# Hand-posed humanoid hand with a touch-sensing fingertip

## Who it is for
We are a start-up that makes soft touch sensors. Robotics labs and fair visitors need to feel our sensor on a believable right hand. Staff pose the hand; it then stays as set.

## Volume and timing
- 20 hands a year.
- First units with users ten weeks after go-ahead.

## Size and mass
- Adult size: 165 to 205 mm from wrist to middle fingertip, palm 70 to 90 mm wide.
- Upright on its pedestal: at most 250 mm tall, and 190 mm wide with fingers fanned.
- Footprint at most 70 x 50 mm; total mass at most 750 g.

## Movement
- Four fingers bend at least 80° at the knuckle, 90° at the middle joint and 70° at the end joint.
- Each finger fans at least 8° either way.
- The little-finger side of the palm cups by at least 5°.
- The thumb can touch the sensing pad.

## Loads
- Any digit holds its pose with 0.1 kg at its tip.
- A careless 30 N press on any fingertip, from the palm side, damages nothing.
- For handling and loads, the hand is screwed down from below by two M5 screws, 38 mm apart, entering up to 10 mm.
- For show it stands free, and stays up at 10° of tilt with all digits stretched forward.

## Touch sensing
- The index fingertip registers a 3 N press.
- No cable while in use; at least 5 hours per charge.
- Charges from our USB micro-B leads.
- The sensing unit comes off without tools.

## Surroundings
- Dry rooms, 10 to 35 °C, handled daily by untrained people.

## Design

# From the brief to the hand

## What the loads ask for

For the knuckles and the bench, the middle finger sets the hardest case. It reaches 92 mm from knuckle to tip, so 30 N gives 2.8 N m at the knuckle. Its tip is 227 mm above the table, which gives 6.8 N m at the bench.

Holding is much lighter: 0.1 kg on that tip needs 0.98 N x 92 mm = 0.09 N m, plus the finger's own weight. The joints must therefore slip under a hand at little more than that, and solid stops must take the hard press.

## Four choices

| Question | Chosen | Rejected, and why |
|---|---|---|
| What holds a pose? | Friction hinges clamped through disc springs | A plain clamped screw: 99 N stretches its 3 mm shank by only 0.0004 mm over 6 mm, so the slightest wear frees the joint. Notches hold only in steps. |
| What carries a finger? | Steel leaves under thin nylon shells | Nylon throughout: the knuckle stop, 4.5 mm from the pivot, sees 30 x 92 / 4.5 = 613 N. On a 2 mm pin and 6 mm of nylon that is 51 MPa, about where nylon yields. |
| Where do the electronics sit? | On the fingertip, with their own cell | In the pedestal: wires would cross four moving joints, and the unit wouldn't come off freely. |
| What keeps it upright? | Two steel plates in the pedestal | A light, wide base would have to be about 78 mm deep for 10° of tilt. The limit is 50 mm. |

## Twenty-two hinges that stay put

Each finger has a spread, a knuckle, a middle and an end joint. The thumb has four axes, and the ring and little segments of the palm each have a fold.

In every hinge a tongue lies between dry bronze faces. The pivot is a hardened screw that seats only on its springs, and it is turned in until a gauge shows the right torque. At the small joints a twelfth of a turn changes the force by about 10 N in 99, so it is easy to set. A pivot can go 0.5 mm further in as the bronze wears; the two fold pivots share that 0.5 mm, since they meet in one block.

| Hinge | Needed with 0.1 kg, N m | Held, N m |
|---|---|---|
| Middle joint | 0.98 x 0.051 = 0.05, plus own weight | 0.11 |
| Knuckle, thumb swing | about 0.10 | 0.18 |
| Palm fold | under 0.10 | 0.25 |
| Spread | under 0.05, as no finger leans more than 22° | 0.30 |
| Thumb opposition | under 0.05, as its axis is near upright | 0.30 |

The held values assume a friction coefficient of 0.25. For the middle joint: 99 N x 0.25 x 2 faces x 2.3 mm = 0.11 N m.

## Fingers as packs of plate

A 2 mm central link lies between 2 mm leaves with 0.5 mm washers, so the pack is 7 mm wide. Two outer cheeks widen it to 11 mm at the knuckle. Dowels 2 mm thick are pressed into the tapped plate of each pair; the plain plate floats on them, so that it can follow the springs. At each bending joint one of these dowels meets teeth on the tongue at both ends of travel, so the shells needn't act as stops.

A milled steel block joins each finger to the palm. Its lug is 10 mm wide and 3.5 mm thick, with a 4.03 mm bore. At 30 N it sees 30 x 102 / 12.2 mm³ = 250 MPa. A lug as narrow as the 6 mm head would see about 760 MPa, and 420 steel bought quenched and tempered (QT800) yields at 600 MPa. The bronze seat under the lug reaches 12 mm below the pivot, so a press pulls on the pivot and doesn't bend it.

## A palm that cups

A 3 mm aluminium frame, screwed to the wrist post, carries the index and middle fingers, the thumb and the folds. At the upper wrist screw 11.3 mm of width remains, so 30 N gives 5,475 N mm / 16.9 mm³, or about 325 MPa. 7075-T6 yields at about 480 MPa, so it bears that.

The ring and little fingers stand on their own metacarpals, which fold 8° and 12° about one line rising at 32°. One hinge block serves both, and one stop dowel ends their folding. When the palm is flat, their lugs stand on the frame's edge. There 30 N gives 30 x 115 / 6.2 = 556 N on 2.9 x 3 mm, or 64 MPa, and an estimated 180 MPa beside the dowel's hole. The dowel alone would see 30 x 115 / 5.3 = 650 N about 2.25 mm out from its block, or some 1,900 MPa, so its holes leave it clear by 2°.

The thumb turns on a post whose axis leans 22° forward, and opposes by 90°. That brings it onto the index pad. A ball chain runs from each digit's root to its base, taut when the digit is straight.

## The touch module

Two conductive rubber electrodes enclose 0.5 mm of foam. With 386 mm² of area they would have 6.8 pF in air, and the foam raises that. Pressing thins the foam and raises it further.

A nylon thimble clips over the fingertip and backs the whole pad. Behind it, a 30 x 20 x 13.5 mm housing holds the board, radio, charger and a 90 mAh cell. Two leads run from the pad through a tunnel in the thimble, and three more join cell and board. No wire crosses a finger joint.

## Pieces at twenty hands a year

No piece can repay a mould or a press tool, and ten weeks leave no time for one.

| Pieces | Material | Process | What it asks of the shape |
|---|---|---|---|
| Pedestal, palm and digit shells, tips, module cases | PA12 | Nylon powder printing, painted | Walls mostly 1.2 to 1.8 mm; free curves |
| Leaves, cheeks, links | Stainless spring steel 301 | Laser, then drilled, reamed and tapped in jigs | Flat 2 mm outlines |
| Knuckle blocks, thumb yoke | Stainless steel 420 | Milling | Profile in one direction, holes across |
| Palm frame | Aluminium 7075-T6 | Laser, drilled in a jig | One 3 mm plate |
| Metacarpals, fold block, thumb post | Aluminium 7075-T6 | Milling | Open faces and straight holes |
| Wrist post | Aluminium 6061-T6 | Turning, one milled flat | Round about one axis |
| Base plates | Mild steel S235 | Laser, drilled, zinc-plated | Plain ovals |
| Pivots | Stainless steel 420 | Turning, hardened, ground | Thread as large as the shank |
| Tab washers, spread seats | Phosphor bronze | Laser | Flat outlines |
| Shell bushes | Brass C360 | Turning | Knurled all along |
| Electrodes, foot; foam | Rubber; foam | Laser | Flat sheet |
| Pad tail, sensor board | FR4 | Etched | Flat boards |

Disc springs, round washers, dowels, chains, sleeves, screws and the cell are bought. The shell screws on the digits clamp brass bushes that stand on the steel, so creeping nylon can't loosen them.

## Building and resetting it

1. Press the dowels and glue the friction washers to their plates.
2. Build each digit on its tapped cheek, and set every hinge on the gauge.
3. Join the folds and thumb post to the frame, then mount the fingers from behind.
4. Add the wrist post and palm shells, then the thumb.
5. Bolt the hand through the pedestal's steel and glue on the foot.
6. Build the module and clip it on.

Middle and end joints are reset through holes in their shells. Spreads and folds need the palm shells off. The knuckles of the middle, ring and little fingers need that finger taken off.

## Check against the brief

- **Volume and ten weeks:** not shown yet. Nothing waits for a mould or press tool, but the drilling jigs, the deliveries and the changes named below have to be planned into the ten weeks.
- **Hand size:** met; 185 mm from wrist to fingertip (165 to 205), palm 80.5 mm wide (70 to 90).
- **Overall size:** met; 227 mm tall (at most 250), 153 mm wide at rest and about 165 mm fanned (at most 190).
- **Footprint:** met; 63 x 44 mm (at most 70 x 50).
- **Mass:** met by estimate at about 600 g (at most 750); to be weighed.
- **Finger bends:** the three joints have 90°, 100° and 80°. Missed for a full index curl with the module on: with the middle joint at 100°, the pad meets the root shell once the end joint passes about 50°. Question for the buyer: is it enough if the index curls fully with the module off? If not, a shorter or thinner pad has to be worked out that lets these two joints reach 90° and 70° together, which may cost sensitivity.
- **Fanning:** met at 10° (at least 8°) with straight fingers. Ring and little must move together. With a knuckle at 90°, the cheek touches the palm shell before full spread, on the little finger after only a few degrees; the floors of the sockets must be cut deeper there before release.
- **Palm cupping:** met; 8° and 12° (at least 5°).
- **Thumb to pad:** met within the joint ranges; with the thumb's axes at 56°, 33°, 21° and 27° and the index bent 66°, 38° and 19°, the thumb's tip comes within 3 mm of the pad's middle.
- **Holding 0.1 kg:** met by calculation; the friction is to be tested.
- **30 N press:** missed on every digit. The middle finger's knuckle stop puts 613 N on a 2 mm dowel that is gripped at one end only, 3.5 mm away: 613 x 3.5 / 0.785 mm³ = 2,730 MPa, and even the little finger's sees about 2,100 MPa. Before release the four fingers' knuckle stops and the thumb's swing stop must be 3 mm thick, which leaves (2/3)³ of the stress, or 810 MPa on the middle finger; the teeth, washers, leaf ends and holes round them have to be worked out to suit, and may cost some bend. Their free ends must also slide closely in the plain cheeks: the load lies 4.5 mm from the middle of the 2 mm tapped cheek, and would press on its hole's edge with 6 x 613 x 4.5 / (3 x 2²) = 1,380 MPa, more than 301 can be trusted with. The model doesn't have these changes yet: its knuckle and swing stops are still 2 mm thick and lack the close fit, its pad hasn't been made shorter or thinner, and its finger sockets haven't been cut deeper. The thumb's pivot sees an estimated 580 MPa, and is to be tested. Finger lugs lift against their springs from about 19 N, and the thumb's from 9 N; whether these hinges keep their torque after 30 N has to be measured on the gauge.
- **Bench screws:** met; two M5 threads, 10 mm deep, 38 mm apart.
- **Standing free at 10°:** about 11° by estimate, from (21.5 − 10) / 58; to be tested. A push of 0.65 N on the pad still tips it, so it must be screwed down for touching.
- **3 N press registers:** to be tested.
- **No cable, USB micro-B, removal without tools:** met by radio, socket and clip.
- **Five hours:** 90 mAh / 15 mA = 6 h from a fresh cell; to be tested.
- **10 to 35 °C:** met for charging, which is allowed from 3 to 47 °C. Daily handling is to be tested.

design.py (build123d, millimetres) builds the pieces and their assembly, and ends with product, the parts list, where each made piece names the folder of its shop programs. Its other words: bodies: what moves as one, the first standing still; joins: how the copies of a body hold; joints: a tree, each at 0 in the pose drawn; stops: copies that meet at the end of a range; cables: drawn only; order: each copy with the way it comes from, and how far; show: about six seconds of the product at work; slings: cloth or cord fast to two bodies; yearly: how many are made in a year; spec: the ratings, loads, sizes and flows of such a product; tools: tool points with their payload. Part 1 of 3:

FILE: design.py
"""Five-finger humanoid hand on a pedestal, posed by hand, with a wireless touch module on the index finger.

Palm coordinates: X toward the thumb, Y up from the floor, Z out of the palm.
Digit coordinates: X along the digit, Y toward the palm side, Z along its hinges.
"""
import math
from bisect import bisect
from collections import defaultdict, namedtuple
from functools import cache
from itertools import accumulate

from build123d import *


# Friction hinges: M3 x 0.35 in the digits, M4 x 0.5 at the spreads, the folds and the thumb's hub
# A pivot seats on nothing but its springs. It is turned in until a gauge shows its joint's torque, and turned further as the washers wear
# Its thread is as large as its shank, and has a dry thread lock that stays adjustable
Hinge = namedtuple("Hinge", "m pitch relief neck")
LIGHT, HEAVY = Hinge(3, 0.35, 0.6, 2.5), Hinge(4, 0.5, 0.9, 3.3)
TAKE_UP = 0.5  # a pivot can go so much further in before its shank meets the thread
Washer = namedtuple("Washer", "name d bore")
DIGIT_WASHER, FOLD_WASHER, HUB_WASHER = Washer("Digit friction washer", 6, 3.2), Washer("Fold friction washer", 8, 4.3), Washer("Hub friction washer", 10, 4.3)
REAM_OVER, GROUND_UNDER = 0.03, 0.01  # bore and shank, from the thread's size
BORE, HEAVY_BORE = LIGHT.m + REAM_OVER, HEAVY.m + REAM_OVER
PIVOT_HEAD, PIVOT_HEAD_H = 5.5, 1.2
PIVOT_SLOT, PIVOT_SLOT_H = 1, 0.6  # in the M3 pivots
PIVOT_KEY, PIVOT_KEY_H, PIVOT_PILOT, PIVOT_PILOT_H = 2, 1.6, 2.05, 2  # hexagon socket of the M4 pivots
PIVOT_EDGE, PIVOT_LEAD, MOUTH = 0.2, 0.3, 0.3  # chamfers: head, thread, and the mouths of bores and washers
WASHER_T = 0.5
TAB_T, TAB_EYE, TAB_SLOT, TAB_REACH = 0.8, 2.1, 2.2, (5.2, 6.4)  # the tab washer sits on the stop pin, and keeps a joint's friction off its pivot's head
TAB_LIFT = 1.5  # it comes off its pin so far up
# Disc springs, stacked face to face. As set, on dry bronze, they hold 0.11, 0.18 and 0.25 to 0.3 N m
Spring = namedtuple("Spring", "name d bore t free fitted")
LINK_SPRING = Spring("Disc spring", 6, 3.2, 0.3, 0.45, 0.35)
KNUCKLE_SPRING = Spring("Knuckle disc spring", 8, 3.2, 0.4, 0.6, 0.47)
FRAME_SPRING = Spring("Frame disc spring", 8, 4.2, 0.4, 0.6, 0.47)
PIN = 2  # hardened dowels ISO 8734 m6
PIN_TIGHT, PIN_SLIP, PIN_FREE = PIN - 0.02, PIN + REAM_OVER, PIN + 0.15
STOP_R = 4.5  # from a pivot to its stop pin
EYE_R = 3.2  # metal round a pivot
TOOTH_R, CORNER_R = 5, 1.1
SMALL_M, SMALL_PITCH, SMALL_FREE, SMALL_SINK, SMALL_L = 1.6, 0.35, 1.9, 3.3, 4  # slotted shell screws, tightened to 0.08 N m
# Each bears on a knurled bush, which is melted into the shell until it stands on the steel: no nylon lies in the clamp
BUSH_D, BUSH_BORE, BUSH_L, BUSH_HOLE, BUSH_LEAD, BUSH_BOSS = 3, 1.8, 2, 2.92, 0.15, 6

# Skeleton of a digit
LINK_T, LEAF_T, LUG_T = 2, 2, 3.5
LEAF_Z = LINK_T / 2 + WASHER_T  # inner face of a leaf
LEAF_OUT = LEAF_Z + LEAF_T
PACK_Z = LEAF_OUT + LEAF_T  # outer face of a knuckle cheek
BLOCK_T = 2 * (LEAF_OUT - WASHER_T)
CHEEK_PINS, PIN_FLOAT = (8.5, 12.5), 0.25  # the tapped leaf is pressed on the second pin, and clocked by a slot on the first
ROOT_LEAF_END, WAIST = 2.5, 2.8
TIP_PIN, TANG, TANG_R, GLUE = 10, 15.5, 2.2, 0.15
EAR_R, LOBE_R = 2.3, 1.9
SPREAD_DROP = 10  # from the knuckle down to the spread pivot
SPREAD, SPREAD_STOP_R, SPREAD_HOLE = 10, 6.3, 4.2
# The lugs of the knuckle blocks and the thumb's yoke are wider than their heads. They bear a push of 30 N on a fingertip at 290 MPa or less
LUG_W, LUG_FILLET = 10, 1
BLOCK_SHOULDER, BLOCK_TAIL = 5.8, 22.5  # from the knuckle down to the lug's two ends
SEAT_W, SEAT_L, SEAT_R = 8, 12, 1.5  # the lug's tail bears on a long seat, so a push from the palm side pulls on the pivot and doesn't bend it
LUG_FRONT = LUG_T - EYE_R
CHAIN_DROP = 22  # from the knuckle down to the chain post
BEAD, BEAD_PITCH, BEAD_WIRE = 1.5, 2, 0.4
CHAIN_EYE, CHAIN_EYE_BORE, CHAIN_EYE_T, CHAIN_TAG_T = 3.4, 2.2, 1, 0.5
SLEEVE_D, SLEEVE_BORE, SLEEVE_L = 3, 2.1, 2.8  # they part the root leaves with play, and centre the chain's eye

# Shells of a digit
FULL = 2.7  # fullness of a section: 2 is an ellipse
GAP = 0.3  # shell to metal
SEAM = 0.5  # shell to shell
HORN, BACK_HORN = 50, 55  # a socket's rims, in degrees from the digit's axis
DIGIT_WALL = 1.6

# lengths: root, middle, tip; bends: range of each joint; root, middle, tip: half widths from end to end; dome: length of the tip's round end
# head: the side of the pivot heads; ear: the chain pin; screws: of the root shell; groove: depth of the chain's groove in the palm
Size = namedtuple("Size", "name lengths bends root middle tip dome head ear screws groove")
FINGER_BENDS, FINGER_EAR, FINGER_SCREWS = (90, 100, 80), (6, 6.5), ((18.5, 4.5), (27, 4.5))
LONG = Size("Long finger", (41, 22, 29), FINGER_BENDS, (8.9, 8.8, 7.9), (7.7, 6.8), (7, 7.2), 10, 1, FINGER_EAR, FINGER_SCREWS, 6.5)
MEDIUM = Size("Medium finger", (39, 19, 26), FINGER_BENDS, (8.9, 8.8, 7.9), (7.7, 6.8), (7, 7.1), 9, 1, FINGER_EAR, FINGER_SCREWS, 5)
SHORT = Size("Short finger", (34, 15, 21), FINGER_BENDS, (7.7, 7.6, 6.8), (6.6, 5.8), (6, 6.3), 8, 1, FINGER_EAR, ((17.5, 3), (23.5, 3)), 2.5)
THUMB = Size("Thumb", (33, 19, 31), (60, 60, 80), (9.5, 10, 8.9), (8.5, 7), (7.2, 7.6), 14, -1, (8, 10), ((-3.5, 5), (12.5, 5.2), (21, 5.2)), 0)
SIZES = (LONG, MEDIUM, SHORT, THUMB)
INDEX = MEDIUM._replace(lengths=(39, 16, 26), tip=(7.1, 7.1))  # its end joint and its tip lie under the touch module

# Knuckles on the palm: place, lean toward the thumb, size, and the palm segment that carries each
Finger = namedtuple("Finger", "at lean size segment")
FINGERS = {
    "index": Finger((18.5, 129), 7.5, INDEX, "palm"),
    "middle": Finger((-2, 135), -2, LONG, "palm"),
    "ring": Finger((-22, 127.5), -12, MEDIUM, "ring palm"),
    "little": Finger((-40.5, 117.5), -12, SHORT, "little palm"),
}

# Palm frame and folds
PLATE_T = 3
PLATE_BACK = LUG_FRONT + WASHER_T
PLATE_FRONT = PLATE_BACK + PLATE_T
PLATE_EYE, PLATE_BOSS = 4, 2.2
FOLD_AT, FOLD_ANGLE, FOLD_Z = (-25, 83.5), 32, 8.5
FOLD_BLOCK_T, FOLD_EYE, FOLD_STOP_R = 6.4, 3.5, 5.3
FOLD_LUG = FOLD_BLOCK_T / 2 + WASHER_T
FOLD_EDGE, FOLD_TAIL, FOLD_FOOT_H = 4.6, 23, 5
FOLD_SCREWS, FOLD_DOWELS = (11.5, 17), (8, 20.5)
LOCATING = (PIN_SLIP, PIN_FREE)  # a block's first dowel places it, and the second clocks it
Fold = namedtuple("Fold", "finger side bend hole")
FOLDS = {"ring palm": Fold("ring", 1, 8, 2.93), "little palm": Fold("little", -1, 12, 3.3)}
FOLD_SLACK = 2  # degrees by which the stop pin stays clear when the palm is flat: the lugs then stand on the frame's edge
FRAME_M, FRAME_PITCH, FRAME_FREE, FRAME_SCREW_L = 2, 0.4, 2.3, 6

# Thumb base
HUB = (3.5, 61, 9)
HUB_TILT, THUMB_RISE, OPPOSITION = 22, 27, 90
YOKE_ARM, YOKE_LUG, YOKE_TAIL = 15, 1.5, 7
YOKE_SHOULDER, YOKE_SCREW = 6, 6.2  # from the hub to the end of its wide eye, and to the chain's screw
HUB_STOP_R, HUB_STOP_ANGLE = 6.3, 145  # the stop pin, from the open thumb toward the front
POST_FRONT, POST_LEFT, POST_RIGHT, POST_FOOT, POST_NOSE = 5.6, 7.2, HUB_WASHER.d / 2, 10.5, 6.5
POST_SCREWS, POST_DOWELS = ((-4.4, -4.5), (-8.3, 1)), ((-0.5, -4.5), (-8.3, -4.5))  # up and across from the hub
POST_TAP, POST_DRILL, POST_DOWEL_H, POST_PIN_H = 3.8, 4.8, 3.6, 5
HUB_THREAD, HUB_TAP, HUB_DRILL = 5, 5.8, 6.6

# Palm shells. Rows: height, left, right, back, front, fullness
PALM_ROWS = [
    (39, -21, 21, -10.5, 11.5, 2.2), (42, -24.5, 23, -11.5, 12.5, 2.3), (49, -31.5, 25, -12.3, 14.2, 2.6), (59, -37.5, 26, -12.5, 15, 2.9),
    (71, -42.5, 27, -12.5, 15, 3.2), (84, -46.5, 27.5, -12.5, 15, 3.4), (97, -49.5, 29, -12.5, 15, 3.6), (110, -51, 29.5, -12.5, 14.5, 3.8),
    (140, -51, 29.5, -12.5, 13.5, 3.8)]
CROWN_ROWS = [(-56, 110), (-40.5, 118), (-22, 128), (-2, 133), (18.5, 129), (35, 119)]  # the arch of the knuckles: across, height
CROWN_BACK, CROWN_FRONT, CROWN_H, CROWN_FULL = -24, 19, 40, 2.6
RECESS_ROWS = [(-2.3, 9, 43, 50, 72, 61), (2, 4, 48, 48, 80, 61), (8, -0.5, 52, 46.5, 90, 61), (17, -4.9, 55, 45.5, 100, 60)]  # depth, left, right, bottom, top, widest
RECESS_FULL = (2.2, 3.2)
PALM_WALL, INNER_WALL, PARTING, PARTING_GAP = 1.8, 1.3, -4.2, 0.4
SLIT_W, SLIT_END = 2, 18
SEAM_W, SEAM_LEAN = 0.7, -3  # between ring and middle finger
SPLIT_W, SPLIT_LEAN = 1.5, -9  # between little and ring finger
LIP_Z, LIP_TOP = 7.5, 116  # the slits have a lip at the front and the back, and are walled in above this height
SOCKET_PLAY, SOCKET_SWING = 0.8, 2.2
CHAIN_SLOT = 2.5
COVER_L, COVER_THREAD, COVER_SINK, COVER_BOSS = 10, 2.4, 3.5, 4.2  # M1.6 cap screws, tightened to 0.02 N m; their tips stay inside the frame
FRONT_SCREWS = {"palm": [(7, 114), (-4.5, 47)], "ring palm": [(-24, 108), (-14, 110.5)], "little palm": [(-42, 103), (-32.5, 105.5)]}
BACK_SCREWS = {"palm": [(-12, 60), (-3, 103), (15, 99)], "ring palm": [(-22, 101), (-15.5, 98.5)], "little palm": [(-40.5, 88), (-34.5, 91)]}

# Pedestal
PEDESTAL_FOOT, PEDESTAL_TOP, PEDESTAL_H = (31.5, 22), (27.5, 17.5), 42  # half axes
PEDESTAL_EDGE = 0.8
PEDESTAL_WALL, DECK_T = 1.8, 2.5
FOOT, FOOT_T = (31, 21.5), 0.5  # it reaches under the pedestal's wall
BASE_PLATE, WEIGHT, WEIGHT_T = (27.7, 18), (26.3, 16.4), 15  # two steel plates: they keep it standing with the fingers stretched forward
BENCH_M, BENCH_X, BENCH_TAP, BENCH_DRILL = 5, 19, 10, 12.5  # two M5 threads, by which it is screwed to a bench or a case's floor for touching and posing
DECK = FOOT_T + 2 * WEIGHT_T
DECK_SCREW_X, M3_FREE, M3_L, M3_TAP, M3_DRILL = 19, 3.4, 8, 7, 9
SPIGOT, SPIGOT_L, SPIGOT_PLAY, LEAD_IN = 12, 14, 0.02, 0.5  # H7/g6
FLANGE, FLANGE_H, WRIST_D, WRIST_STEP, WRIST_H = 26, 4, 16, 4.5, 18
WRIST_SCREWS, TAB_W = (8, 14), 14  # above the deck
CLOCK_PIN, CLOCK_R, CLOCK_L, CLOCK_IN, CLOCK_DRILL = 3, 10, 8, 3.8, 6
M6, M6_FREE, M6_HEAD, M6_L, M6_TAP, M6_DRILL = 6, 6.6, 13.44, 25, 12, 14.5

# Touch module, measured from the end joint of the index finger
CARRIER_X, CARRIER_HALF, CARRIER_R, CARRIER_PLAY, CARRIER_BEVEL = (7.2, 27.5), 8.6, 2.5, 0.25, 5
CARRIER_TONGUE, CARRIER_TONGUE_W, CARRIER_WALL = -7, 10, 1.1
CRUSH_D, CRUSH_AT, CRUSH = 1.2, 3.5, 0.04  # eight ribs bear on the fingertip
KEY_D, KEY_PLAY = 2, 0.2  # a rib in a groove of the fingertip's back: the carrier goes on one way only
PEGS, PEG_D, PEG_PLAY = (-4, 4), 2, 0.4  # glued
CLIP_X, CLIP_L, CLIP_W, CLIP_SLOT, CLIP_BARB, CLIP_LIP, DIMPLE = 9.5, 10, 4, 0.6, 0.7, 1.5, 2.4  # a nail lifts the clip by its lip to free it
RIB_X, RIB = (-6, 2), 7  # it braces the housing against the carrier's back
PAD_AT, PAD_L, PAD_W, PAD_T, PAD_RIM = (15, 1), 26, 18.5, 0.5, 0.6
PAD_LOW, PAD_END = PAD_AT[0] - PAD_L / 2, (PAD_L - PAD_W) / 2
# From the pad's middle, along the finger and away from the thumb
FOAM_OVER = 0.3  # the foam stands out between the electrodes all round
CONTACT, CONTACT_W = (14.8, 3.5), 3  # each electrode's lug, on its own side and its own face of the tail, ends on the middle of a plated-through contact
TAIL_T, TAIL_TOP, TAIL_FOOT, TAIL_END, TAIL_SIDE, TAIL_BEVEL, TAIL_PLAY = 0.4, 16.2, -11.5, -5.5, 11.5, (8, 4.5), 0.1
TAIL_TRACK = (PAD_W / 2 + TAIL_PLAY + TAIL_SIDE) / 2
TAIL_LEADS = (-9.9, -7.7)
DUCT_W, DUCT_Z, DUCT_WALL = 3.6, (-9.7, -8.5), 0.8  # the leads' tunnel in the carrier's side
BOX, BOX_WALL, BOX_R, BOX_EDGE = (30, 20, 13.5), 1.2, 1.5, 0.8
BOX_AT, BOX_TURN = (0.3, -1), 5.5
LEAD_HOLE_X, LEAD_HOLE = 8.2, 2.2  # in the floor, under the tunnel
BOARD, BOARD_T, BOARD_Z, BOARD_NOTCH, BOARD_TONGUE = (27, 17), 0.8, 2.7, (1.5, 3), (9, 1.3)  # the tongue carries the switch, whose knob stands out of the wall
USB_X, USB_W, USB_H, SWITCH_X, SWITCH_H = 8, 8.6, 3.2, -3.5, 2  # USB micro B
PAD_SOCKET, CELL_SOCKET, SOCKET_PITCH, SOCKET_L, SOCKET_H = (7.6, -0.7), (7.6, 5.1), 1.2, 4.3, 1.4  # JST ACH, two and three poles
LEG_X, LEG_W, LEG_T, LEG_BARB, LEG_CATCH, LEG_END = (9, -11.3), 3, 0.9, 0.5, 7.2, 5.8  # pressed in through their windows to open
LID_RIB, LID_RIB_H, LID_PLAY = 1.2, 2, 0.1
CELL, CELL_BOARD_L, CELL_X, TAPE = (19, 14, 5), 4, 4, (12, 12, 0.5)  # it lies 4 mm clear of the radio's antenna

UP, DOWN = (Align.CENTER, Align.CENTER, Align.MIN), (Align.CENTER, Align.CENTER, Align.MAX)
PALM = Plane.XZ.location


# ---------------------------------------------------------------- outlines and skins

def turned(angle, x, y, about=(0, 0)):
    c, s = math.cos(math.radians(angle)), math.sin(math.radians(angle))
    return about[0] + x * c - y * s, about[1] + x * s + y * c


def on_fold(along, above):
    return turned(FOLD_ANGLE, along, above, FOLD_AT)


def on_finger(finger, along, across=0):
    return turned(-finger.lean, across, along, finger.at)


def knuckle(finger):
    """Digit coordinates of a finger on the palm."""
    return Plane((*finger.at, 0), x_dir=(*turned(-finger.lean, 0, 1), 0), z_dir=(*turned(-finger.lean, 1, 0), 0)).location


FOLD = Plane((*FOLD_AT, FOLD_Z), x_dir=(*turned(FOLD_ANGLE, 0, 1), 0), z_dir=(*turned(FOLD_ANGLE, 1, 0), 0)).location
POST = Plane(HUB, x_dir=(0, 1, 0), z_dir=(1, 0, 0)).location
YOKE = Pos(HUB) * Rot(HUB_TILT, 0, 0) * Pos(YOKE_ARM, 0, 0)


def outline(discs):
    """The face inside a line drawn taut, anticlockwise, round discs (x, y, radius); a negative radius gives a hollow corner."""
    normals = [math.atan2(b[1] - a[1], b[0] - a[0]) - math.acos((a[2] - b[2]) / math.dist(a[:2], b[:2])) for a, b in zip(discs, discs[1:] + discs[:1])]
    spot = lambda disc, angle: Vector(disc[0] + disc[2] * math.cos(angle), disc[1] + disc[2] * math.sin(angle))
    edges = []
    for k, disc in enumerate(discs):
        way = math.copysign(1, disc[2])
        sweep = way * (way * (normals[k] - normals[k - 1]) % math.tau)
        if 1e-6 < abs(sweep) < math.tau - 1e-6:
            edges.append(Edge.make_three_point_arc(*(spot(disc, normals[k - 1] + sweep * f) for f in (0, 0.5, 1))))
        edges.append(Edge.make_line(spot(disc, normals[k]), spot(discs[(k + 1) % len(discs)], normals[k])))
    return Face(Wire(edges))


def polygon(*points):
    face = Face(Wire.make_polygon(points))
    return face if face.normal_at().Z > 0 else Face(Wire.make_polygon(points[::-1]))


def slab(face, z0, z1):
    return Solid.extrude(Pos(0, 0, z0) * face, (0, 0, z1 - z0))


def brick(x, y, z):
    """A box between two values on each axis."""
    return Pos(min(x), min(y), min(z)) * Solid.make_box(*(abs(b - a) for a, b in (x, y, z)))


def rod(d, start, way, length):
    return Solid.make_cylinder(d / 2, length, Plane(start, z_dir=way))


def blind(d, start, way, depth, drill=None):
    """A drilled hole with the drill's point."""
    r = (drill or d) / 2
    return rod(d, start, way, depth) + Solid.make_cone(r, 0, r * math.tan(math.radians(31)), Plane(Vector(start) + Vector(way) * depth, z_dir=way))


def mouth(d):
    """Diameter of a bore's countersink."""
    return round(d + 2 * MOUTH, 1)


def sunk(d, start, way, length):
    """A bore with a countersunk mouth."""
    return rod(d, start, way, length) + Solid.make_cone(mouth(d) / 2, 0, mouth(d) / 2, Plane(start, z_dir=way))


def section(x, y0, y1, z0, z1, above, below, mid):
    """The outline across X at x: y0 to y1 wide at height mid, z0 to z1 high, with its fullness above and below."""
    y, half, edges = (y0 + y1) / 2, (y1 - y0) / 2, []
    for high, power in ((z1 - mid, above), (z0 - mid, below)):
        turns = [k * math.pi / 400 for k in range(401)]
        rise = [abs(math.sin(t)) ** (2 / power) if 0 < k < 400 else 0 for k, t in enumerate(turns)]
        fine = [Vector(x, y + half * math.copysign(abs(math.cos(t)) ** (2 / power), math.cos(t)), mid + high * r) for t, r in zip(turns, rise)]
        run = [0, *accumulate((b - a).length for a, b in zip(fine, fine[1:]))]
        spots = [(bisect(run, s := run[-1] * k / 12) - 1, s) for k in range(1, 12)]
        points = [fine[0], *(fine[i] + (fine[i + 1] - fine[i]) * ((s - run[i]) / (run[i + 1] - run[i])) for i, s in spots), fine[-1]]
        ways = [Vector(0, 0, way * high).normalized() * (run[-1] / 12) for way in (1, -1)]
        edges.append(Edge.make_spline(points, ways, parameters=list(range(13)), scale=False))
    return Wire(edges)


def even(rows, count):
    """Rows at even steps, on curves that pass through the given ones and never overshoot them."""
    steps = [math.hypot(b[0] - a[0], max(abs(v - u) for u, v in zip(a[1:5], b[1:5]))) for a, b in zip(rows, rows[1:])]
    rates = [[(v - u) / h for u, v in zip(a, b)] for a, b, h in zip(rows, rows[1:], steps)]
    slopes = [rates[0], *([2 * p * q / (p + q) if p * q > 0 else 0 for p, q in zip(a, b)] for a, b in zip(rates, rates[1:])), rates[-1]]
    out = []
    for i in range(count):
        s, k = i * sum(steps) / (count - 1), 0
        while k < len(steps) - 1 and s > steps[k]:
            s, k = s - steps[k], k + 1
        t, h = s / steps[k], steps[k]
        out.append([(1 + 2 * t) * (1 - t) ** 2 * a + t * (1 - t) ** 2 * h * p + t * t * (3 - 2 * t) * b + t * t * (t - 1) * h * q
                    for a, b, p, q in zip(rows[k], rows[k + 1], slopes[k], slopes[k + 1])])
    return out


def skin(rows, at=Plane.XY, count=16):
    """A smooth solid along X through rows of section's sizes."""
    return Solid.make_loft([at * section(*row) for row in even(rows, count)])


def ring(x, deep, wide=None, full=FULL):
    """One row of a digit, by its half depth and half width."""
    return x, -deep, deep, -(wide or deep), wide or deep, full, full, 0


DOME = (1, 0.99, 0.97, 0.93, 0.87, 0.8, 0.7, 0.6, 0.5, 0.4, 0.3, 0.2, 0.12)


# ---------------------------------------------------------------- bought parts

@cache
def cap_screw(d, length, head, key):
    with BuildPart() as screw:
        Cylinder(head / 2, d, align=UP)
        Cylinder(d / 2, length, align=DOWN)
        chamfer(screw.edges().group_by(Axis.Z)[0] + screw.edges().group_by(Axis.Z)[-1], d / 10)
        with BuildSketch(Plane.XY.offset(d)):
            RegularPolygon(key / 2, 6, major_radius=False)
        extrude(amount=-0.55 * d, mode=Mode.SUBTRACT)
    return screw.part


def make_cover_screw():
    return cap_screw(SMALL_M, COVER_L, 3, 1.5)


def make_frame_screw():
    return cap_screw(FRAME_M, FRAME_SCREW_L, 3.8, 1.5)


def make_wrist_screw():
    return cap_screw(3, M3_L, 5.5, 2.5)


def make_base_bolt():
    with BuildPart() as bolt:
        Cone(M6 / 2, M6_HEAD / 2, (M6_HEAD - M6) / 2, align=DOWN)
        Cylinder(M6 / 2, M6_L, align=DOWN)
        chamfer(bolt.edges().group_by(Axis.Z)[0], 0.6)
        with BuildSketch():
            RegularPolygon(2, 6, major_radius=False)
        extrude(amount=-2.6, mode=Mode.SUBTRACT)
    return bolt.part


@cache
def make_shell_screw():
    with BuildPart() as screw:
        Cylinder(1.25, 0.9, align=UP)
        fillet(screw.edges().group_by(Axis.Z)[-1], 0.3)
        with Locations((0, 0, 0.9)):
            Box(5, 0.4, 0.9, mode=Mode.SUBTRACT)
        Cylinder(SMALL_M / 2, SMALL_L, align=DOWN)
        chamfer(screw.edges().group_by(Axis.Z)[0], 0.2)
    return screw.part


@cache
def make_dowel(d, length):
    with BuildPart() as dowel:
        Cylinder(d / 2, length, align=UP)
        chamfer(dowel.edges().filter_by(GeomType.CIRCLE), d / 10)
    return dowel.part


@cache
def tube(d, bore, length):
    with BuildPart() as piece:
        Cylinder(d / 2, length, align=UP)
        Hole(bore / 2)
    return piece.part


@cache
def make_friction_washer(size):
    """Its chamfer leads the tongue in."""
    with BuildPart() as washer:
        Cylinder(size.d / 2, WASHER_T, align=UP)
        chamfer(washer.edges().group_by(Axis.Z)[-1], MOUTH)
        Hole(size.bore / 2)
    return washer.part


def make_sleeve():
    return tube(SLEEVE_D, SLEEVE_BORE, SLEEVE_L)


@cache
def make_disc_spring(size):
    """Drawn free: the pivot's head presses each of a stack down to its fitted height."""
    with BuildPart() as spring:
        with BuildSketch(Plane.XZ):
            Polygon((size.d / 2, 0), (size.d / 2, size.t), (size.bore / 2, size.free), (size.bore / 2, size.free - size.t), align=None)
        revolve(axis=Axis.Z)
    return spring.part


TAG_R = CHAIN_EYE / 2 - 0.3  # from a tag's hole to where the chain leaves it


@cache
def ball_chain(length, tag_bore, tag_turn=0):
    """An eye for the chain pin at the origin, and a flat tag for the anchor that begins at -length."""
    count = math.floor((length - CHAIN_EYE / 2 - BEAD - 1) / BEAD_PITCH)
    with BuildPart() as chain:
        add(rod(BEAD_WIRE, (0, 0, 0), (-1, 0, 0), length))
        with Locations([Location((1.3 + k * BEAD_PITCH - length, 0, 0), (0, 90, 0)) for k in range(count + 1)]):
            Sphere(BEAD / 2)
        tag = Pos(-length, 0, 0) * Rot(0, 0, tag_turn) * Pos(-TAG_R, 0, 0) * Rot(90, 0, 0)
        for at, t, bore in ((Location(), CHAIN_EYE_T, CHAIN_EYE_BORE), (tag, CHAIN_TAG_T, tag_bore)):
            with Locations(at):
                Cylinder(CHAIN_EYE / 2, t)
                Cylinder(bore / 2, t, mode=Mode.SUBTRACT)
    return chain.part


THUMB_EAR = turned(THUMB_RISE, *THUMB.ear)
THUMB_TAG = (YOKE_SCREW - YOKE_ARM + TAG_R, YOKE_LUG + LUG_T + CHAIN_TAG_T / 2)
THUMB_CHAIN_RISE = math.degrees(math.atan2(THUMB_EAR[1] - THUMB_TAG[1], THUMB_EAR[0] - THUMB_TAG[0]))


def make_finger_chain():
    return ball_chain(FINGER_EAR[0] + CHAIN_DROP - TAG_R, CHAIN_EYE_BORE)


def make_thumb_chain():
    return ball_chain(math.dist(THUMB_EAR, THUMB_TAG), SMALL_FREE, -THUMB_CHAIN_RISE)


def make_cell():
    """Pouch cell 501417, with its protection board and thermistor at +X."""
    with BuildPart() as cell:
        with Locations((-CELL_BOARD_L / 2, 0, 0)):
            Box(CELL[0] - CELL_BOARD_L, *CELL[1:], align=UP)
        fillet(cell.edges().filter_by(Axis.X), 0.9)
        with Locations(((CELL[0] - CELL_BOARD_L) / 2, 0, CELL[2] / 2)):
            Box(CELL_BOARD_L, CELL[1] - 2, CELL[2] - 1)
    return cell.part


def make_cell_tape():
    with BuildPart() as tape:
        Box(*TAPE, align=UP)
    return tape.part


# ---------------------------------------------------------------- pivots and the metal of the digits

Pivot = namedtuple("Pivot", "name hinge spring springs stack thread")
LINK_PIVOT = Pivot("Link pivot, thread lock", LIGHT, LINK_SPRING, 3, LEAF_T + LINK_T + 2 * WASHER_T, LEAF_T)
KNUCKLE_PIVOT = Pivot("Knuckle pivot, thread lock", LIGHT, KNUCKLE_SPRING, 2, LEAF_T + BLOCK_T + 2 * WASHER_T, LEAF_T)
FRAME_PIVOT = Pivot("Frame pivot, thread lock", HEAVY, FRAME_SPRING, 2, WASHER_T + LUG_T + TAB_T, FOLD_BLOCK_T / 2 - TAKE_UP / 2)  # two of them share the fold block
HUB_PIVOT = FRAME_PIVOT._replace(name="Hub pivot, thread lock", thread=HUB_THREAD)


def head_height(pivot):
    """From the tapped plate to under the head."""
    return pivot.stack + pivot.springs * pivot.spring.fitted


def pivot_lengths(pivot):
    """From under the head to the shank's end, to the thread, and to the tip."""
    shank = head_height(pivot) - TAKE_UP
    return shank, shank + pivot.hinge.relief, head_height(pivot) + pivot.thread


@cache
def make_pivot(pivot):
    hinge, (shank, plain, tip) = pivot.hinge, pivot_lengths(pivot)
    with BuildPart() as screw:
        Cylinder(PIVOT_HEAD / 2, PIVOT_HEAD_H, align=UP)
        chamfer(screw.edges().group_by(Axis.Z)[-1], PIVOT_EDGE)
        Cylinder((hinge.m - GROUND_UNDER) / 2, shank, align=DOWN)
        Cylinder(hinge.neck / 2, plain, align=DOWN)
        with Locations((0, 0, -plain)):
            Cylinder(hinge.m / 2, tip - plain, align=DOWN)
        chamfer(screw.edges().group_by(Axis.Z)[0], PIVOT_LEAD)
        if hinge is LIGHT:
            with Locations((0, 0, PIVOT_HEAD_H)):
                Box(2 * PIVOT_HEAD, PIVOT_SLOT, 2 * PIVOT_SLOT_H, mode=Mode.SUBTRACT)
        else:
            add(blind(PIVOT_PILOT, (0, 0, PIVOT_HEAD_H), (0, 0, -1), PIVOT_PILOT_H), mode=Mode.SUBTRACT)
            with BuildSketch(Plane.XY.offset(PIVOT_HEAD_H)):
                RegularPolygon(PIVOT_KEY / 2, 6, major_radius=False)
            extrude(amount=-PIVOT_KEY_H, mode=Mode.SUBTRACT)
    return screw.part


def make_tab_washer():
    with BuildPart() as washer:
        add(flat([(0, 0, FRAME_SPRING.d / 2), (4.6, -TAB_EYE - 1, -1), (TAB_REACH[1], 0, TAB_EYE), (4.6, TAB_EYE + 1, -1)], TAB_T, [(0, 0, HEAVY_BORE)]))
        extrude(outline([(x, 0, TAB_SLOT / 2) for x in TAB_REACH]), TAB_T, dir=(0, 0, 1), mode=Mode.SUBTRACT)
    return washer.part


def make_spread_seat():
    """The friction washer of a spread: it lies under the whole lug, and the stop pin clocks it."""
    corners = [(SEAT_L - SEAT_R, side * (SEAT_W / 2 - SEAT_R), SEAT_R) for side in (-1, 1)]
    return flat([(0, 0, SEAT_W / 2), *corners], WASHER_T, [(0, 0, FOLD_WASHER.bore), (SPREAD_STOP_R, 0, TAB_SLOT)])


@cache
def make_shell_bush():
    """Knurled all along."""
    with BuildPart() as bush:
        Cylinder(BUSH_D / 2, BUSH_L, align=UP)
        chamfer(bush.edges().group_by(Axis.Z)[0], BUSH_LEAD)
        Hole(BUSH_BORE / 2)
    return bush.part


def rim(first, last, x=0):
    """Discs round a tongue's end, on which the stop pin runs between two teeth from one angle to the other."""
    tooth = [(3.4, 2, 1.2), (TOOTH_R, PIN / 2 + 0.3, 0.3), (4.35, PIN / 2 - CORNER_R, -CORNER_R)]
    return [*((*turned(first, out, -aside, (x, 0)), r) for out, aside, r in tooth), (x, 0, EYE_R),
            *((*turned(last, out, aside, (x, 0)), r) for out, aside, r in tooth[::-1])]


def flat(discs, thickness, holes):
    """A plate with holes: x, y, diameter and, where a pin or pivot is led in, the side of its mouth, 1 or -1."""
    with BuildPart() as plate:
        extrude(outline(discs), thickness, dir=(0, 0, 1))
        for x, y, d, *side in holes:
            with Locations(Location((x, y, 0), (180, 0, 0)) if side == [-1] else (x, y, thickness)):
                if side:
                    CounterSinkHole(d / 2, mouth(d) / 2, counter_sink_angle=90)
                else:
                    Hole(d / 2)
    return plate.part


def pin_hole(x, y, tapped, side):
    """The tapped plate of a pair grips each pin; the plain one floats on it, and follows the springs."""
    return (x, y, PIN_TIGHT, side) if tapped else (x, y, PIN_FREE)


def hinge_holes(x, stop, tapped, head):
    return [(x, 0, LIGHT.m if tapped else BORE), pin_hole(x + stop * STOP_R, 0, tapped, head)]


def cheek_name(size):
    return "Thumb cheek" if size is THUMB else "Knuckle cheek"


def cheek_screws(size):
    return [at for at in size.screws if at[0] <= CHEEK_PINS[1]]


def leaf_screws(size):
    return [at for at in size.screws if at[0] > CHEEK_PINS[1]]


def cheek_discs(size):
    lobes = [(*at, LOBE_R) for at in cheek_screws(size)]
    hollow = [(size.ear[0] - EAR_R - 1.6, size.ear[1] - 0.3, -1.5)] if size is THUMB else []  # it passes the hub's stop pin at full swing
    return [(0, 0, EYE_R), (CHEEK_PINS[1], 0, EYE_R), *lobes[1:], (*size.ear, EAR_R), *hollow, *lobes[:1]]


@cache
def make_cheek(size, tapped):
    holes = [*hinge_holes(0, 1, tapped, size.head), *(pin_hole(x, 0, tapped, size.head) for x in CHEEK_PINS), pin_hole(*size.ear, tapped, size.head)]
    return flat(cheek_discs(size), LEAF_T, holes + [(*at, SMALL_M) for at in cheek_screws(size) if tapped])


@cache
def make_root_leaf(size, tapped):
    length = size.lengths[0]
    discs = [(CHEEK_PINS[0], 0, ROOT_LEAF_END), (length, 0, EYE_R)]
    if tapped:  # a lobe for the shell's screws
        lobes = [(*at, LOBE_R) for at in leaf_screws(size)[::-1]]
        discs += [(lobes[0][0] + 4, EYE_R + 2, -2), *lobes, (lobes[-1][0] - 4, EYE_R + 1.6, -2)]
    holes = [*hinge_holes(length, -1, tapped, size.head), pin_hole(CHEEK_PINS[1], 0, tapped, -size.head)]
    if not tapped:
        return flat(discs, LEAF_T, [*holes, (CHEEK_PINS[0], 0, PIN_FREE)])
    with BuildPart() as leaf:
        add(flat(discs, LEAF_T, holes + [(*at, SMALL_M) for at in leaf_screws(size)]))
        extrude(outline([(CHEEK_PINS[0] + side * PIN_FLOAT, 0, PIN_SLIP / 2) for side in (1, -1)]), LEAF_T, dir=(0, 0, 1), mode=Mode.SUBTRACT)
        chamfer(leaf.edges(Select.LAST).group_by(Axis.Z)[0 if size.head > 0 else -1], MOUTH)
    return leaf.part


def link_screw(size):
    return size.lengths[1] / 2, -1


@cache
def make_middle_link(size):
    length, (_, middle, end) = size.lengths[1], size.bends
    discs = [*rim(0, end, length)[:-1], (length - 4.8, WAIST + 1.2, -1.2), (5.6, WAIST + 1.2, -1.2), *rim(180 - middle, 180)[1:]]
    return flat(discs, LINK_T, [(0, 0, BORE, size.head), (length, 0, BORE, size.head), (*link_screw(size), SMALL_M)])


def tip_leaf_discs(tapped, more=0):
    """The tapped leaf has a tang, which reaches far into the fingertip"""
    eye, tang = (TIP_PIN, 0, EYE_R + more), (TANG, 0, TANG_R + more)
    return [(0, 0, EYE_R + more), *((eye, tang, eye) if tapped else (eye,))]


@cache
def make_tip_leaf(tapped):
    key = [(TANG, 0, PIN_FREE)] if tapped else []  # the glue sets in it as a rivet
    return flat(tip_leaf_discs(tapped), LEAF_T, [*hinge_holes(0, 1, tapped, 1), pin_hole(TIP_PIN, 0, tapped, 1), *key])


FLANK = (LUG_W - BLOCK_T) / 2  # a head stands so far in from each side of its lug


def flanks(shoulder):
    """What is cut from both sides of a head, from its lug's shoulder on."""
    with BuildPart() as room:
        for z in ((-10, FLANK), (LUG_W - FLANK, 20)):
            add(brick((shoulder, 20), (-20, 20), z))
        fillet(room.edges().filter_by(Axis.Y), LUG_FILLET)
    return room.part


def head_bore(size):
    return sunk(BORE, (0, 0, (LUG_W + size.head * BLOCK_T) / 2), (0, 0, -size.head), BLOCK_T)


BLOCK_DISCS = [*rim(0, FINGER_BENDS[0]), (-4.9, LUG_FRONT + 1.2, -1.2), (0.3 - BLOCK_TAIL, LUG_FRONT - 0.3, 0.3), (0.3 - BLOCK_TAIL, 0.3 - EYE_R, 0.3)]
BLOCK_PIVOT_AT, BLOCK_STOP_AT = ((-drop, -EYE_R, LUG_W / 2) for drop in (SPREAD_DROP, SPREAD_DROP + SPREAD_STOP_R))  # across the lug


@cache
def make_knuckle_block():
    with BuildPart() as block:
        extrude(outline(BLOCK_DISCS), LUG_W, dir=(0, 0, 1))
        add(flanks(-BLOCK_SHOULDER), mode=Mode.SUBTRACT)
        add(head_bore(LONG), mode=Mode.SUBTRACT)
        add(sunk(HEAVY_BORE, BLOCK_PIVOT_AT, (0, 1, 0), LUG_T), mode=Mode.SUBTRACT)
        add(rod(SPREAD_HOLE, BLOCK_STOP_AT, (0, 1, 0), LUG_T), mode=Mode.SUBTRACT)
    return block.part


YOKE_DISCS = [*rim(THUMB_RISE, THUMB_RISE + THUMB.bends[0])[:-1], (-3.5, YOKE_LUG + LUG_T + 1.2, -1.2), (0.3 - YOKE_ARM - YOKE_TAIL, YOKE_LUG + LUG_T - 0.3, 0.3),
              (0.3 - YOKE_ARM - YOKE_TAIL, YOKE_LUG + 0.3, 0.3), (-7.4, YOKE_LUG - 1.2, -1.2), (0, 0, EYE_R)]
YOKE_PIVOT_AT, YOKE_SCREW_AT = ((x - YOKE_ARM, YOKE_LUG + LUG_T, LUG_W / 2) for x in (0, YOKE_SCREW))  # across the lug
YOKE_TOP = Plane(YOKE_PIVOT_AT, x_dir=(1, 0, 0), z_dir=(0, 1, 0))


def hub_eye():
    """The yoke's eye from above. The stop pin runs round it between two teeth."""
    tooth = [(HUB_STOP_R + 0.3, PIN / 2 + 0.3, 0.3), (HUB_STOP_R - 0.1, PIN / 2 - CORNER_R, -CORNER_R)]
    opened, shut = ([(*turned(angle - HUB_STOP_ANGLE, out, side * aside), r) for out, aside, r in tooth] for angle, side in ((0, -1), (OPPOSITION, 1)))
    eye, corners = (0, 0, LUG_W / 2), [(YOKE_SHOULDER, side * (LUG_W / 2 - 0.3), 0.3) for side in (-1, 1)]
    return outline([*corners, eye, (1.5 - YOKE_TAIL, -0.8, 1.2), *opened, eye, *shut[::-1]])


def make_thumb_yoke():
    with BuildPart() as yoke:
        extrude(outline(YOKE_DISCS), LUG_W, dir=(0, 0, 1))
        add(flanks(YOKE_SHOULDER - YOKE_ARM), mode=Mode.SUBTRACT)
        with BuildSketch(YOKE_TOP):
            with Locations((YOKE_SHOULDER, 0)):
                Rectangle(20, 20, align=(Align.MAX, Align.CENTER))
            add(hub_eye(), mode=Mode.SUBTRACT)
        extrude(amount=-LUG_T, mode=Mode.SUBTRACT)
        add(head_bore(THUMB), mode=Mode.SUBTRACT)
        add(sunk(HEAVY_BORE, YOKE_PIVOT_AT, (0, -1, 0), LUG_T), mode=Mode.SUBTRACT)
        add(rod(SMALL_M, YOKE_SCREW_AT, (0, -1, 0), LUG_T), mode=Mode.SUBTRACT)
    return yoke.part


# ---------------------------------------------------------------- shells of the digits

def barrel(size, end):
    """Radius of the middle shell's round end."""
    return size.middle[end] - 0.1


def socket(size, end, x, way):
    """Room for the middle shell, which lies toward way from the joint at x."""
    rims = [(x - way * 30 * math.cos(math.radians(a)), 30 * math.sin(math.radians(a))) for a in (HORN, -BACK_HORN)]
    wedge = polygon((x, 0), rims[0], (x + way * 30, rims[0][1]), (x + way * 30, rims[1][1]), rims[1])
    return slab(wedge, -20, 20) + rod(2 * (barrel(size, end) + SEAM), (x, 0, -20), (0, 0, 1), 40)


def screw_hole(x, y, face, side):
    """For a bush that stands on the steel at face on that side, and for its screw's head."""
    return rod(BUSH_HOLE, (x, y, side * face), (0, 0, side), BUSH_L) + rod(SMALL_SINK, (x, y, side * (face + BUSH_L)), (0, 0, side), 10)


def tip_room(x, face, side):
    """For the tip of a pivot that is turned in as far as it goes"""
    return rod(LIGHT.m + 2 * GAP, (x, 0, 0), (0, 0, side), face + TAKE_UP + 0.2)


def key_hole(pivot, x, head):
    """The way in for a pivot with its springs"""
    return rod(pivot.spring.d + 2 * GAP, (x, 0, 0), (0, 0, head), 20)


def root_face(size, at):
    return PACK_Z if at in cheek_screws(size) else LEAF_OUT


@cache
def make_root_shell(size):
    length, (low, belly, high), head = size.lengths[0], size.root, size.head
    end = [ring(-low * math.sqrt(1 - f * f), low * f, low * (1 - (1 - f * f) ** (FULL / 2)) ** (1 / FULL)) for f in DOME[::-1]]
    way, window = EYE_R + GAP, size.ear[0] + EAR_R + 3
    cheek_room = outline([(-20, 0, way), *((x, y, r + GAP) for x, y, r in cheek_discs(size)[1:] if min(x, r) > 0), (-20, size.ear[1], EAR_R + GAP)])
    with BuildPart() as shell:
        add(skin([*end, ring(CHEEK_PINS[0], belly), ring(length, high)], count=24))
        add(socket(size, 0, length, 1), mode=Mode.SUBTRACT)
        with BuildPart(mode=Mode.SUBTRACT):  # hollow between the bulkheads
            add(rod(2 * (high - DIGIT_WALL), (CHEEK_PINS[1] + way + 1, 0, 0), (1, 0, 0), length - barrel(size, 0) - CHEEK_PINS[1] - way - 3))
            for at in leaf_screws(size):
                add(rod(BUSH_BOSS, (*at, -head * LEAF_OUT), (0, 0, -head), 20), mode=Mode.SUBTRACT)
        add(brick((0, length), (-way, way), (-head * LEAF_OUT, head * (LEAF_OUT + GAP))), mode=Mode.SUBTRACT)
        x, y = leaf_screws(size)[-1]
        add(brick((0, x + LOBE_R + 1), (0, y + LOBE_R + GAP), (-head * LEAF_OUT, -head * (LEAF_Z - GAP))), mode=Mode.SUBTRACT)
        sides = sorted((-head * (PACK_Z + (0 if cheek_screws(size) else GAP)), head * (PACK_Z + GAP)))
        add(slab(cheek_room, *sides), mode=Mode.SUBTRACT)
        add(rod(2 * (TOOTH_R + 0.8), (0, 0, -BLOCK_T / 2 - GAP), (0, 0, 1), BLOCK_T + 2 * GAP), mode=Mode.SUBTRACT)  # the block's teeth swing here
        add(brick((-20, window), (0, 20), sides), mode=Mode.SUBTRACT)
        add(brick((-20, FRAME_SPRING.d / 2 + 0.4 - SPREAD_DROP), (-20, 0), sides), mode=Mode.SUBTRACT)  # clears the spread pivot
        add(key_hole(KNUCKLE_PIVOT, 0, head), mode=Mode.SUBTRACT)
        add(tip_room(0, PACK_Z, -head), mode=Mode.SUBTRACT)
        add(brick((-20, size.ear[0] + PIN / 2 + GAP), (size.ear[1] - PIN / 2 - GAP, 20), (0, head * 20)), mode=Mode.SUBTRACT)  # the chain pin's end shows here
        for at in size.screws:
            add(screw_hole(*at, root_face(size, at), -head), mode=Mode.SUBTRACT)
    return shell.part


@cache
def make_middle_shell(size):
    length, (low, high), head = size.lengths[1], size.middle, size.head
    taper, radii = (high - low) / length, (barrel(size, 0), barrel(size, 1))
    slopes = [math.tan(math.radians(180 - HORN - bend - 3)) for bend in size.bends[1:]]
    ridge = length * slopes[1] / sum(slopes)
    with BuildPart() as shell:
        add(skin([ring(x, low + taper * x) for x in (-low - 1, length / 2, length + high + 1)], count=4))
        with BuildSketch(Plane.XY.offset(-20)):
            add(polygon((0, 0), (ridge, ridge * slopes[0]), (length, 0), (length, -radii[1]), (length / 2, -low - 4), (0, -radii[0])))
            for x, r in zip((0, length), radii):
                with Locations((x, 0)):
                    Circle(r)
        extrude(amount=40, mode=Mode.INTERSECT)
        with BuildPart(mode=Mode.SUBTRACT):  # the long window, with a boss, and a bed under the link's whole back that keeps the shell from rocking
            add(brick((-20, length + 20), (-EYE_R - GAP, 20), (-LEAF_OUT - GAP, LEAF_OUT + GAP)))
            add(rod(BUSH_BOSS, (*link_screw(size), head * LINK_T / 2), (0, 0, head), 10), mode=Mode.SUBTRACT)
            add(brick((-2, length + 2), (-EYE_R, -10), (GAP - LEAF_Z, LEAF_Z - GAP)), mode=Mode.SUBTRACT)
        for x in (0, length):
            add(key_hole(LINK_PIVOT, x, head) + tip_room(x, LEAF_OUT, -head), mode=Mode.SUBTRACT)
        if size is INDEX:
            with BuildPart(mode=Mode.SUBTRACT):  # the pad swings in here
                add(Pos(length, 0, 0) * Rot(0, 0, size.bends[2]) * brick((PAD_LOW - GAP, 20), (0, CARRIER_HALF + 3 * PAD_T + SEAM), (-20, 20)))
                add(rod(2 * radii[1] + GAP, (length, 0, -20), (0, 0, 1), 40), mode=Mode.SUBTRACT)
        if size is THUMB:
            add(rod(LIGHT.m, (length, 0, 0), (0, 0, -head), 20), mode=Mode.SUBTRACT)
        add(screw_hole(*link_screw(size), LINK_T / 2, head), mode=Mode.SUBTRACT)
    return shell.part


def tip_rows(size, play=0):
    (low, belly), start = size.tip, size.lengths[2] - size.dome
    dome = [ring(start + (size.dome + play) * math.sqrt(1 - f * f), (belly + play) * f, full=2 + (FULL - 2) * f) for f in DOME]
    return [ring(0, belly + play if play else low), *dome]


def carrier_key(more=0):
    return rod(KEY_D + more, (0, -INDEX.tip[1] - CARRIER_PLAY, 0), (1, 0, 0), INDEX.lengths[2])


@cache
def make_tip(size):
    """The tapped leaf is glued all round in a slot of its own; the plain one floats in the other."""
    with BuildPart() as tip:
        add(skin(tip_rows(size), count=24))
        add(socket(size, 1, 0, -1), mode=Mode.SUBTRACT)
        for tapped, side, play in ((True, -size.head, GLUE), (False, size.head, GAP)):
            add(slab(outline(tip_leaf_discs(tapped, play)), *sorted((side * (LEAF_Z - play), side * (LEAF_OUT + play)))), mode=Mode.SUBTRACT)
        add(slab(outline([(x, 0, PIN / 2 + GAP) for x in (0, TIP_PIN)]), -LEAF_Z, LEAF_Z), mode=Mode.SUBTRACT)
        if size is INDEX:  # for the carrier's clip and key
            add(brick((CLIP_X - DIMPLE / 2, CLIP_X + DIMPLE / 2), (-CLIP_W / 2 - GAP, CLIP_W / 2 + GAP), (size.tip[0] - CLIP_BARB, 20)), mode=Mode.SUBTRACT)
            add(carrier_key(KEY_PLAY), mode=Mode.SUBTRACT)
    return tip.part


# ---------------------------------------------------------------- frame of the palm

def spread_holes(finger):
    return [(*on_finger(finger, -drop), *hole) for drop, *hole in ((SPREAD_DROP, HEAVY.m), (SPREAD_DROP + SPREAD_STOP_R, PIN_TIGHT, -1), (CHAIN_DROP, PIN_TIGHT, 1))]


def plate_holes(segment):
    holes = [(*at, SMALL_M) for at in FRONT_SCREWS[segment] + BACK_SCREWS[segment]]
    return holes + [hole for finger in FINGERS.values() if finger.segment == segment for hole in spread_holes(finger)]


def spread_eye(name):
    return *on_finger(FINGERS[name], -SPREAD_DROP), PLATE_EYE


def under_blocks(fold, post):
    """Places on the frame, under the fold block and the thumb's post."""
    return [*(on_fold(0, -below) for below in fold), *((HUB[0] + across, HUB[1] + up) for up, across in post)]


BLOCK_SCREWS, BLOCK_DOWELS = under_blocks(FOLD_SCREWS, POST_SCREWS), under_blocks(FOLD_DOWELS, POST_DOWELS)


def plate_discs(segment):
    """Outline of the frame, or of a metacarpal"""
    if segment == "palm":
        tab, step = TAB_W / 2 - 1, DECK + WRIST_STEP + 1
        near, far, low, top = FOLD_LUG + 0.3, FOLD_LUG + LUG_T - 0.3, (0.5 - FOLD_EDGE, -0.5), (-FOLD_EYE - 0.3, 0.3)
        seats = [(far + 0.8, *low), (far, *top), (near, *top), (near - 0.8, *low), (0.8 - near, *low), (-near, *top), (-far, *top)]  # under the metacarpals' lugs
        return [(-tab, step, 1), (tab, step, 1), (tab, 62, 1), (2, 66.5, -3), (15, 75, -16), (18, 96, 3), (18.5, 112, 3), spread_eye("index"),
                (7.5, 122, -4.5), spread_eye("middle"), (-5.5, 112, 3), (*on_fold(15, 3 - FOLD_EDGE), -3), *((*on_fold(along, above), r) for along, above, r in seats),
                (-12, 55, 4), (-TAB_W / 2 - 5, 42, -5)]
    fold = FOLDS[segment]
    left, right = ((*at, PLATE_BOSS) for at in FRONT_SCREWS[segment])
    inner, outer = FOLD_LUG + 0.3, FOLD_LUG + LUG_T - 0.3
    neck = (inner, FOLD_EYE + 2, 0.3) if fold.side > 0 else (FOLD_LUG - 2.2, FOLD_EYE + 3, -2.2)
    leg = [neck, (inner, 0.3 - FOLD_EYE, 0.3), (outer, 0.3 - FOLD_EYE, 0.3), (outer + 2.5, TAB_EYE + GAP, -2.2), (12.5, 7.1, 2.5)]
    leg = [(*on_fold(fold.side * along, above), r) for along, above, r in leg]
    if fold.side > 0:
        return [*leg, (*BACK_SCREWS[segment][1], 2.5), right, spread_eye(fold.finger), left]
    return [*leg[::-1], right, spread_eye(fold.finger), left, (*BACK_SCREWS[segment][0], 2.5)]

def make_palm_frame():
    holes = [*((*at, FRAME_FREE) for at in BLOCK_SCREWS), *((*at, PIN_TIGHT, 1) for at in BLOCK_DOWELS), *((0, DECK + high, M3_FREE) for high in WRIST_SCREWS)]
    return flat(plate_discs("palm"), PLATE_T, plate_holes("palm") + holes)


def fold_lug(segment):
    side = FOLDS[segment].side
    return polygon(*(on_fold(side * along, above) for along, above in ((FOLD_LUG - 1, -FOLD_EYE - 1), (FOLD_LUG + LUG_T, -FOLD_EYE - 1), (FOLD_LUG + LUG_T, FOLD_EYE + 2), (FOLD_LUG - 1, FOLD_EYE + 2))))


def fold_holes(segment):
    """Cross holes of a metacarpal's lug: where the pivot's and the stop pin's begin, and their way."""
    fold = FOLDS[segment]
    starts = [(*on_fold(fold.side * (FOLD_LUG + LUG_T), above), FOLD_Z - PLATE_BACK + z) for above, z in ((0, 0), turned((FOLD_SLACK - fold.bend) / 2, 0, -FOLD_STOP_R))]
    return *starts, (*turned(FOLD_ANGLE, -fold.side, 0), 0)


@cache
def make_metacarpal(segment):
    with BuildPart() as bone:
        add(flat(plate_discs(segment), PLATE_T, plate_holes(segment)))
        with BuildSketch():
            add(outline(plate_discs(segment)))
            add(fold_lug(segment), mode=Mode.INTERSECT)
        extrude(amount=FOLD_Z + FOLD_EYE - PLATE_BACK)
        pivot, stop, way = fold_holes(segment)
        add(sunk(HEAVY_BORE, pivot, way, LUG_T + 1), mode=Mode.SUBTRACT)
        add(rod(FOLDS[segment].hole, stop, way, LUG_T + 1), mode=Mode.SUBTRACT)
    return bone.part


FOLD_SEAT = PLATE_FRONT - FOLD_Z
FOLD_DISCS = [(0, 0, FOLD_EYE), (-FOLD_EYE - 2, FOLD_SEAT + FOLD_FOOT_H + 1.2, -1.2), (0.3 - FOLD_TAIL, FOLD_SEAT + FOLD_FOOT_H - 0.3, 0.3), (0.3 - FOLD_TAIL, FOLD_SEAT + 0.3, 0.3),
              (-FOLD_EYE - 0.7, FOLD_SEAT - 1.2, -1.2), (-2, -FOLD_STOP_R - 1.4, 1), (2, -FOLD_STOP_R - 1.4, 1)]


def make_fold_block():
    with BuildPart() as block:
        add(flat(FOLD_DISCS, FOLD_BLOCK_T, [(0, 0, HEAVY.m), (0, -FOLD_STOP_R, PIN_SLIP, 1)]))
        for below in FOLD_SCREWS:
            add(rod(FRAME_M, (-below, FOLD_SEAT, FOLD_BLOCK_T / 2), (0, 1, 0), FOLD_FOOT_H), mode=Mode.SUBTRACT)
        for below, d in zip(FOLD_DOWELS, LOCATING):
            add(sunk(d, (-below, FOLD_SEAT, FOLD_BLOCK_T / 2), (0, 1, 0), FOLD_FOOT_H), mode=Mode.SUBTRACT)
    return block.part


POST_SEAT, POST_BACK = YOKE_LUG - WASHER_T, PLATE_FRONT - HUB[2]
POST_DOWN = (*turned(HUB_TILT, -1, 0), 0)
POST_DISCS = [(*turned(HUB_TILT, POST_SEAT - 0.3, POST_FRONT - 0.3), 0.3), (*turned(HUB_TILT, 1 - POST_NOSE, POST_FRONT - 1), 1), (1 - POST_FOOT, -0.5, 1),
              (0.3 - POST_FOOT, POST_BACK + 0.3, 0.3), ((POST_SEAT - 0.3 - (POST_BACK + 0.3) * math.sin(math.radians(HUB_TILT))) / math.cos(math.radians(HUB_TILT)), POST_BACK + 0.3, 0.3)]
HUB_PIN = turned(HUB_STOP_ANGLE, HUB_STOP_R, 0)  # across and forward from the hub
POST_PIVOT_AT, POST_PIN_AT = (*turned(HUB_TILT, POST_SEAT, 0), POST_LEFT), (*turned(HUB_TILT, POST_SEAT, HUB_PIN[1]), POST_LEFT + HUB_PIN[0])


def make_thumb_post():
    with BuildPart() as post:
        add(flat(POST_DISCS, POST_LEFT + POST_RIGHT, []))
        add(blind(HEAVY.m, POST_PIVOT_AT, POST_DOWN, HUB_DRILL, HEAVY.m - HEAVY.pitch), mode=Mode.SUBTRACT)
        add(blind(PIN_SLIP, POST_PIN_AT, POST_DOWN, POST_PIN_H) + sunk(PIN_SLIP, POST_PIN_AT, POST_DOWN, POST_PIN_H), mode=Mode.SUBTRACT)
        for (up, across), d in zip(POST_DOWELS, LOCATING):
            start = (up, POST_BACK, POST_LEFT + across)
            add(blind(d, start, (0, 1, 0), POST_DOWEL_H) + sunk(d, start, (0, 1, 0), POST_DOWEL_H), mode=Mode.SUBTRACT)
        for up, across in POST_SCREWS:
            add(blind(FRAME_M, (up, POST_BACK, POST_LEFT + across), (0, 1, 0), POST_DRILL, FRAME_M - FRAME_PITCH), mode=Mode.SUBTRACT)
    return post.part


# ---------------------------------------------------------------- shells of the palm

def palm_skin(wall=0):
    rows = [(y, -x1 + wall, -x0 - wall * (1.4 if y < 55 else 1), z0 + wall, z1 - wall, n, n, (z0 + z1) / 2) for y, x0, x1, z0, z1, n in PALM_ROWS]
    if wall:
        rows[0] = (rows[0][0] - 0.3, *rows[0][1:])
    return skin(rows, Plane((0, 0, 0), x_dir=(0, 1, 0), z_dir=(0, 0, 1)), 20)


def crown(wall=0):
    """All that lies under the arch of the knuckles."""
    rows = [(x, -CROWN_FRONT + wall, -CROWN_BACK - wall, top - 3 * CROWN_H, top - wall, CROWN_FULL, 8, top - CROWN_H) for x, top in CROWN_ROWS]
    return skin(rows, Plane((0, 0, 0), x_dir=(1, 0, 0), z_dir=(0, 1, 0)), 10)


def recess(wall=0):
    """The hollow in which the thumb swings."""
    grow = 1.5 * wall
    rows = [(z - wall * (k == 0) - 0.1 * wall, x0 - grow, x1 + grow, y0 - grow, y1 + grow, *RECESS_FULL, mid) for k, (z, x0, x1, y0, y1, mid) in enumerate(RECESS_ROWS)]
    return skin(rows, Plane((0, 0, 0), x_dir=(0, 0, 1), z_dir=(0, 1, 0)), 8)


def knuckle_room(finger, wall=0):
    """The socket in which a root shell swings, and the groove for its chain."""
    half = finger.size.root[0]
    floor, wide = max(half + SOCKET_PLAY, FINGER_EAR[1] + EAR_R + SEAM) + wall, half + SOCKET_SWING + wall
    with BuildPart() as room:
        add(brick((-floor, 30), (-floor, 30), (-wide, wide)))
        fillet(room.edges(), half - 1.4 + wall)
        slope = math.degrees(math.atan2(finger.size.groove, 11))
        with BuildSketch(Plane((-floor, 4, 0), x_dir=(0, 0, 1), z_dir=(*turned(slope, 0, 1), 0)).offset(-1)):
            with Locations((0, 5)):
                RectangleRounded(1.3 * half + 2 * wall, 10, 2.5 + wall)
        extrude(amount=20)
    return knuckle(finger) * room.part


def partings(more=0):
    """The slits between the palm's three segments."""
    with BuildSketch() as slits:
        for at, angle, length, width in ((on_fold(SLIT_END + more + SEAM_W / 2, 0), FOLD_ANGLE + 90, 60, SLIT_W), (on_fold(SLIT_END, 0), -SEAM_LEAN, 60, SEAM_W), (FOLD_AT, -SPLIT_LEAN, 60, SPLIT_W)):
            with Locations(Location((*at, 0), angle)):
                Rectangle(width + 2 * more, length, align=(Align.CENTER, Align.MIN))
    return slits.sketch.face()


def territory(segment):
    corner, far = on_fold(SLIT_END, 0), on_fold(-55, 0)
    seam, split = turned(-SEAM_LEAN, 0, 55, corner), turned(-SPLIT_LEAN, 0, 55, FOLD_AT)
    points = {"palm": [far, (far[0], 30), (40, 30), (40, seam[1]), seam, corner], "ring palm": [FOLD_AT, corner, seam, split], "little palm": [far, FOLD_AT, split, (far[0], split[1])]}
    return (polygon(*points[segment]) - partings()).faces().sort_by(SortBy.AREA)[-1]


def post_room(wall=0):
    """The pocket for the thumb's post, its stop pin and its tab washer, open toward the back."""
    play, (behind, before) = 0.5 + wall, (turned(HUB_TILT, YOKE_LUG + LUG_T + TAB_T + TAB_LIFT, front) for front in (HUB_PIN[1] - PIN / 2, POST_FRONT - 0.3))
    discs = [*POST_DISCS[1:3], (1 - POST_FOOT, PARTING - HUB[2], 1), (behind[0], PARTING - HUB[2], 0.3), (*behind, 0.3), (*before, 0.3)]
    return POST * slab(outline([(x, y, r + play) for x, y, r in discs]), -POST_LEFT - play, POST_RIGHT + play)
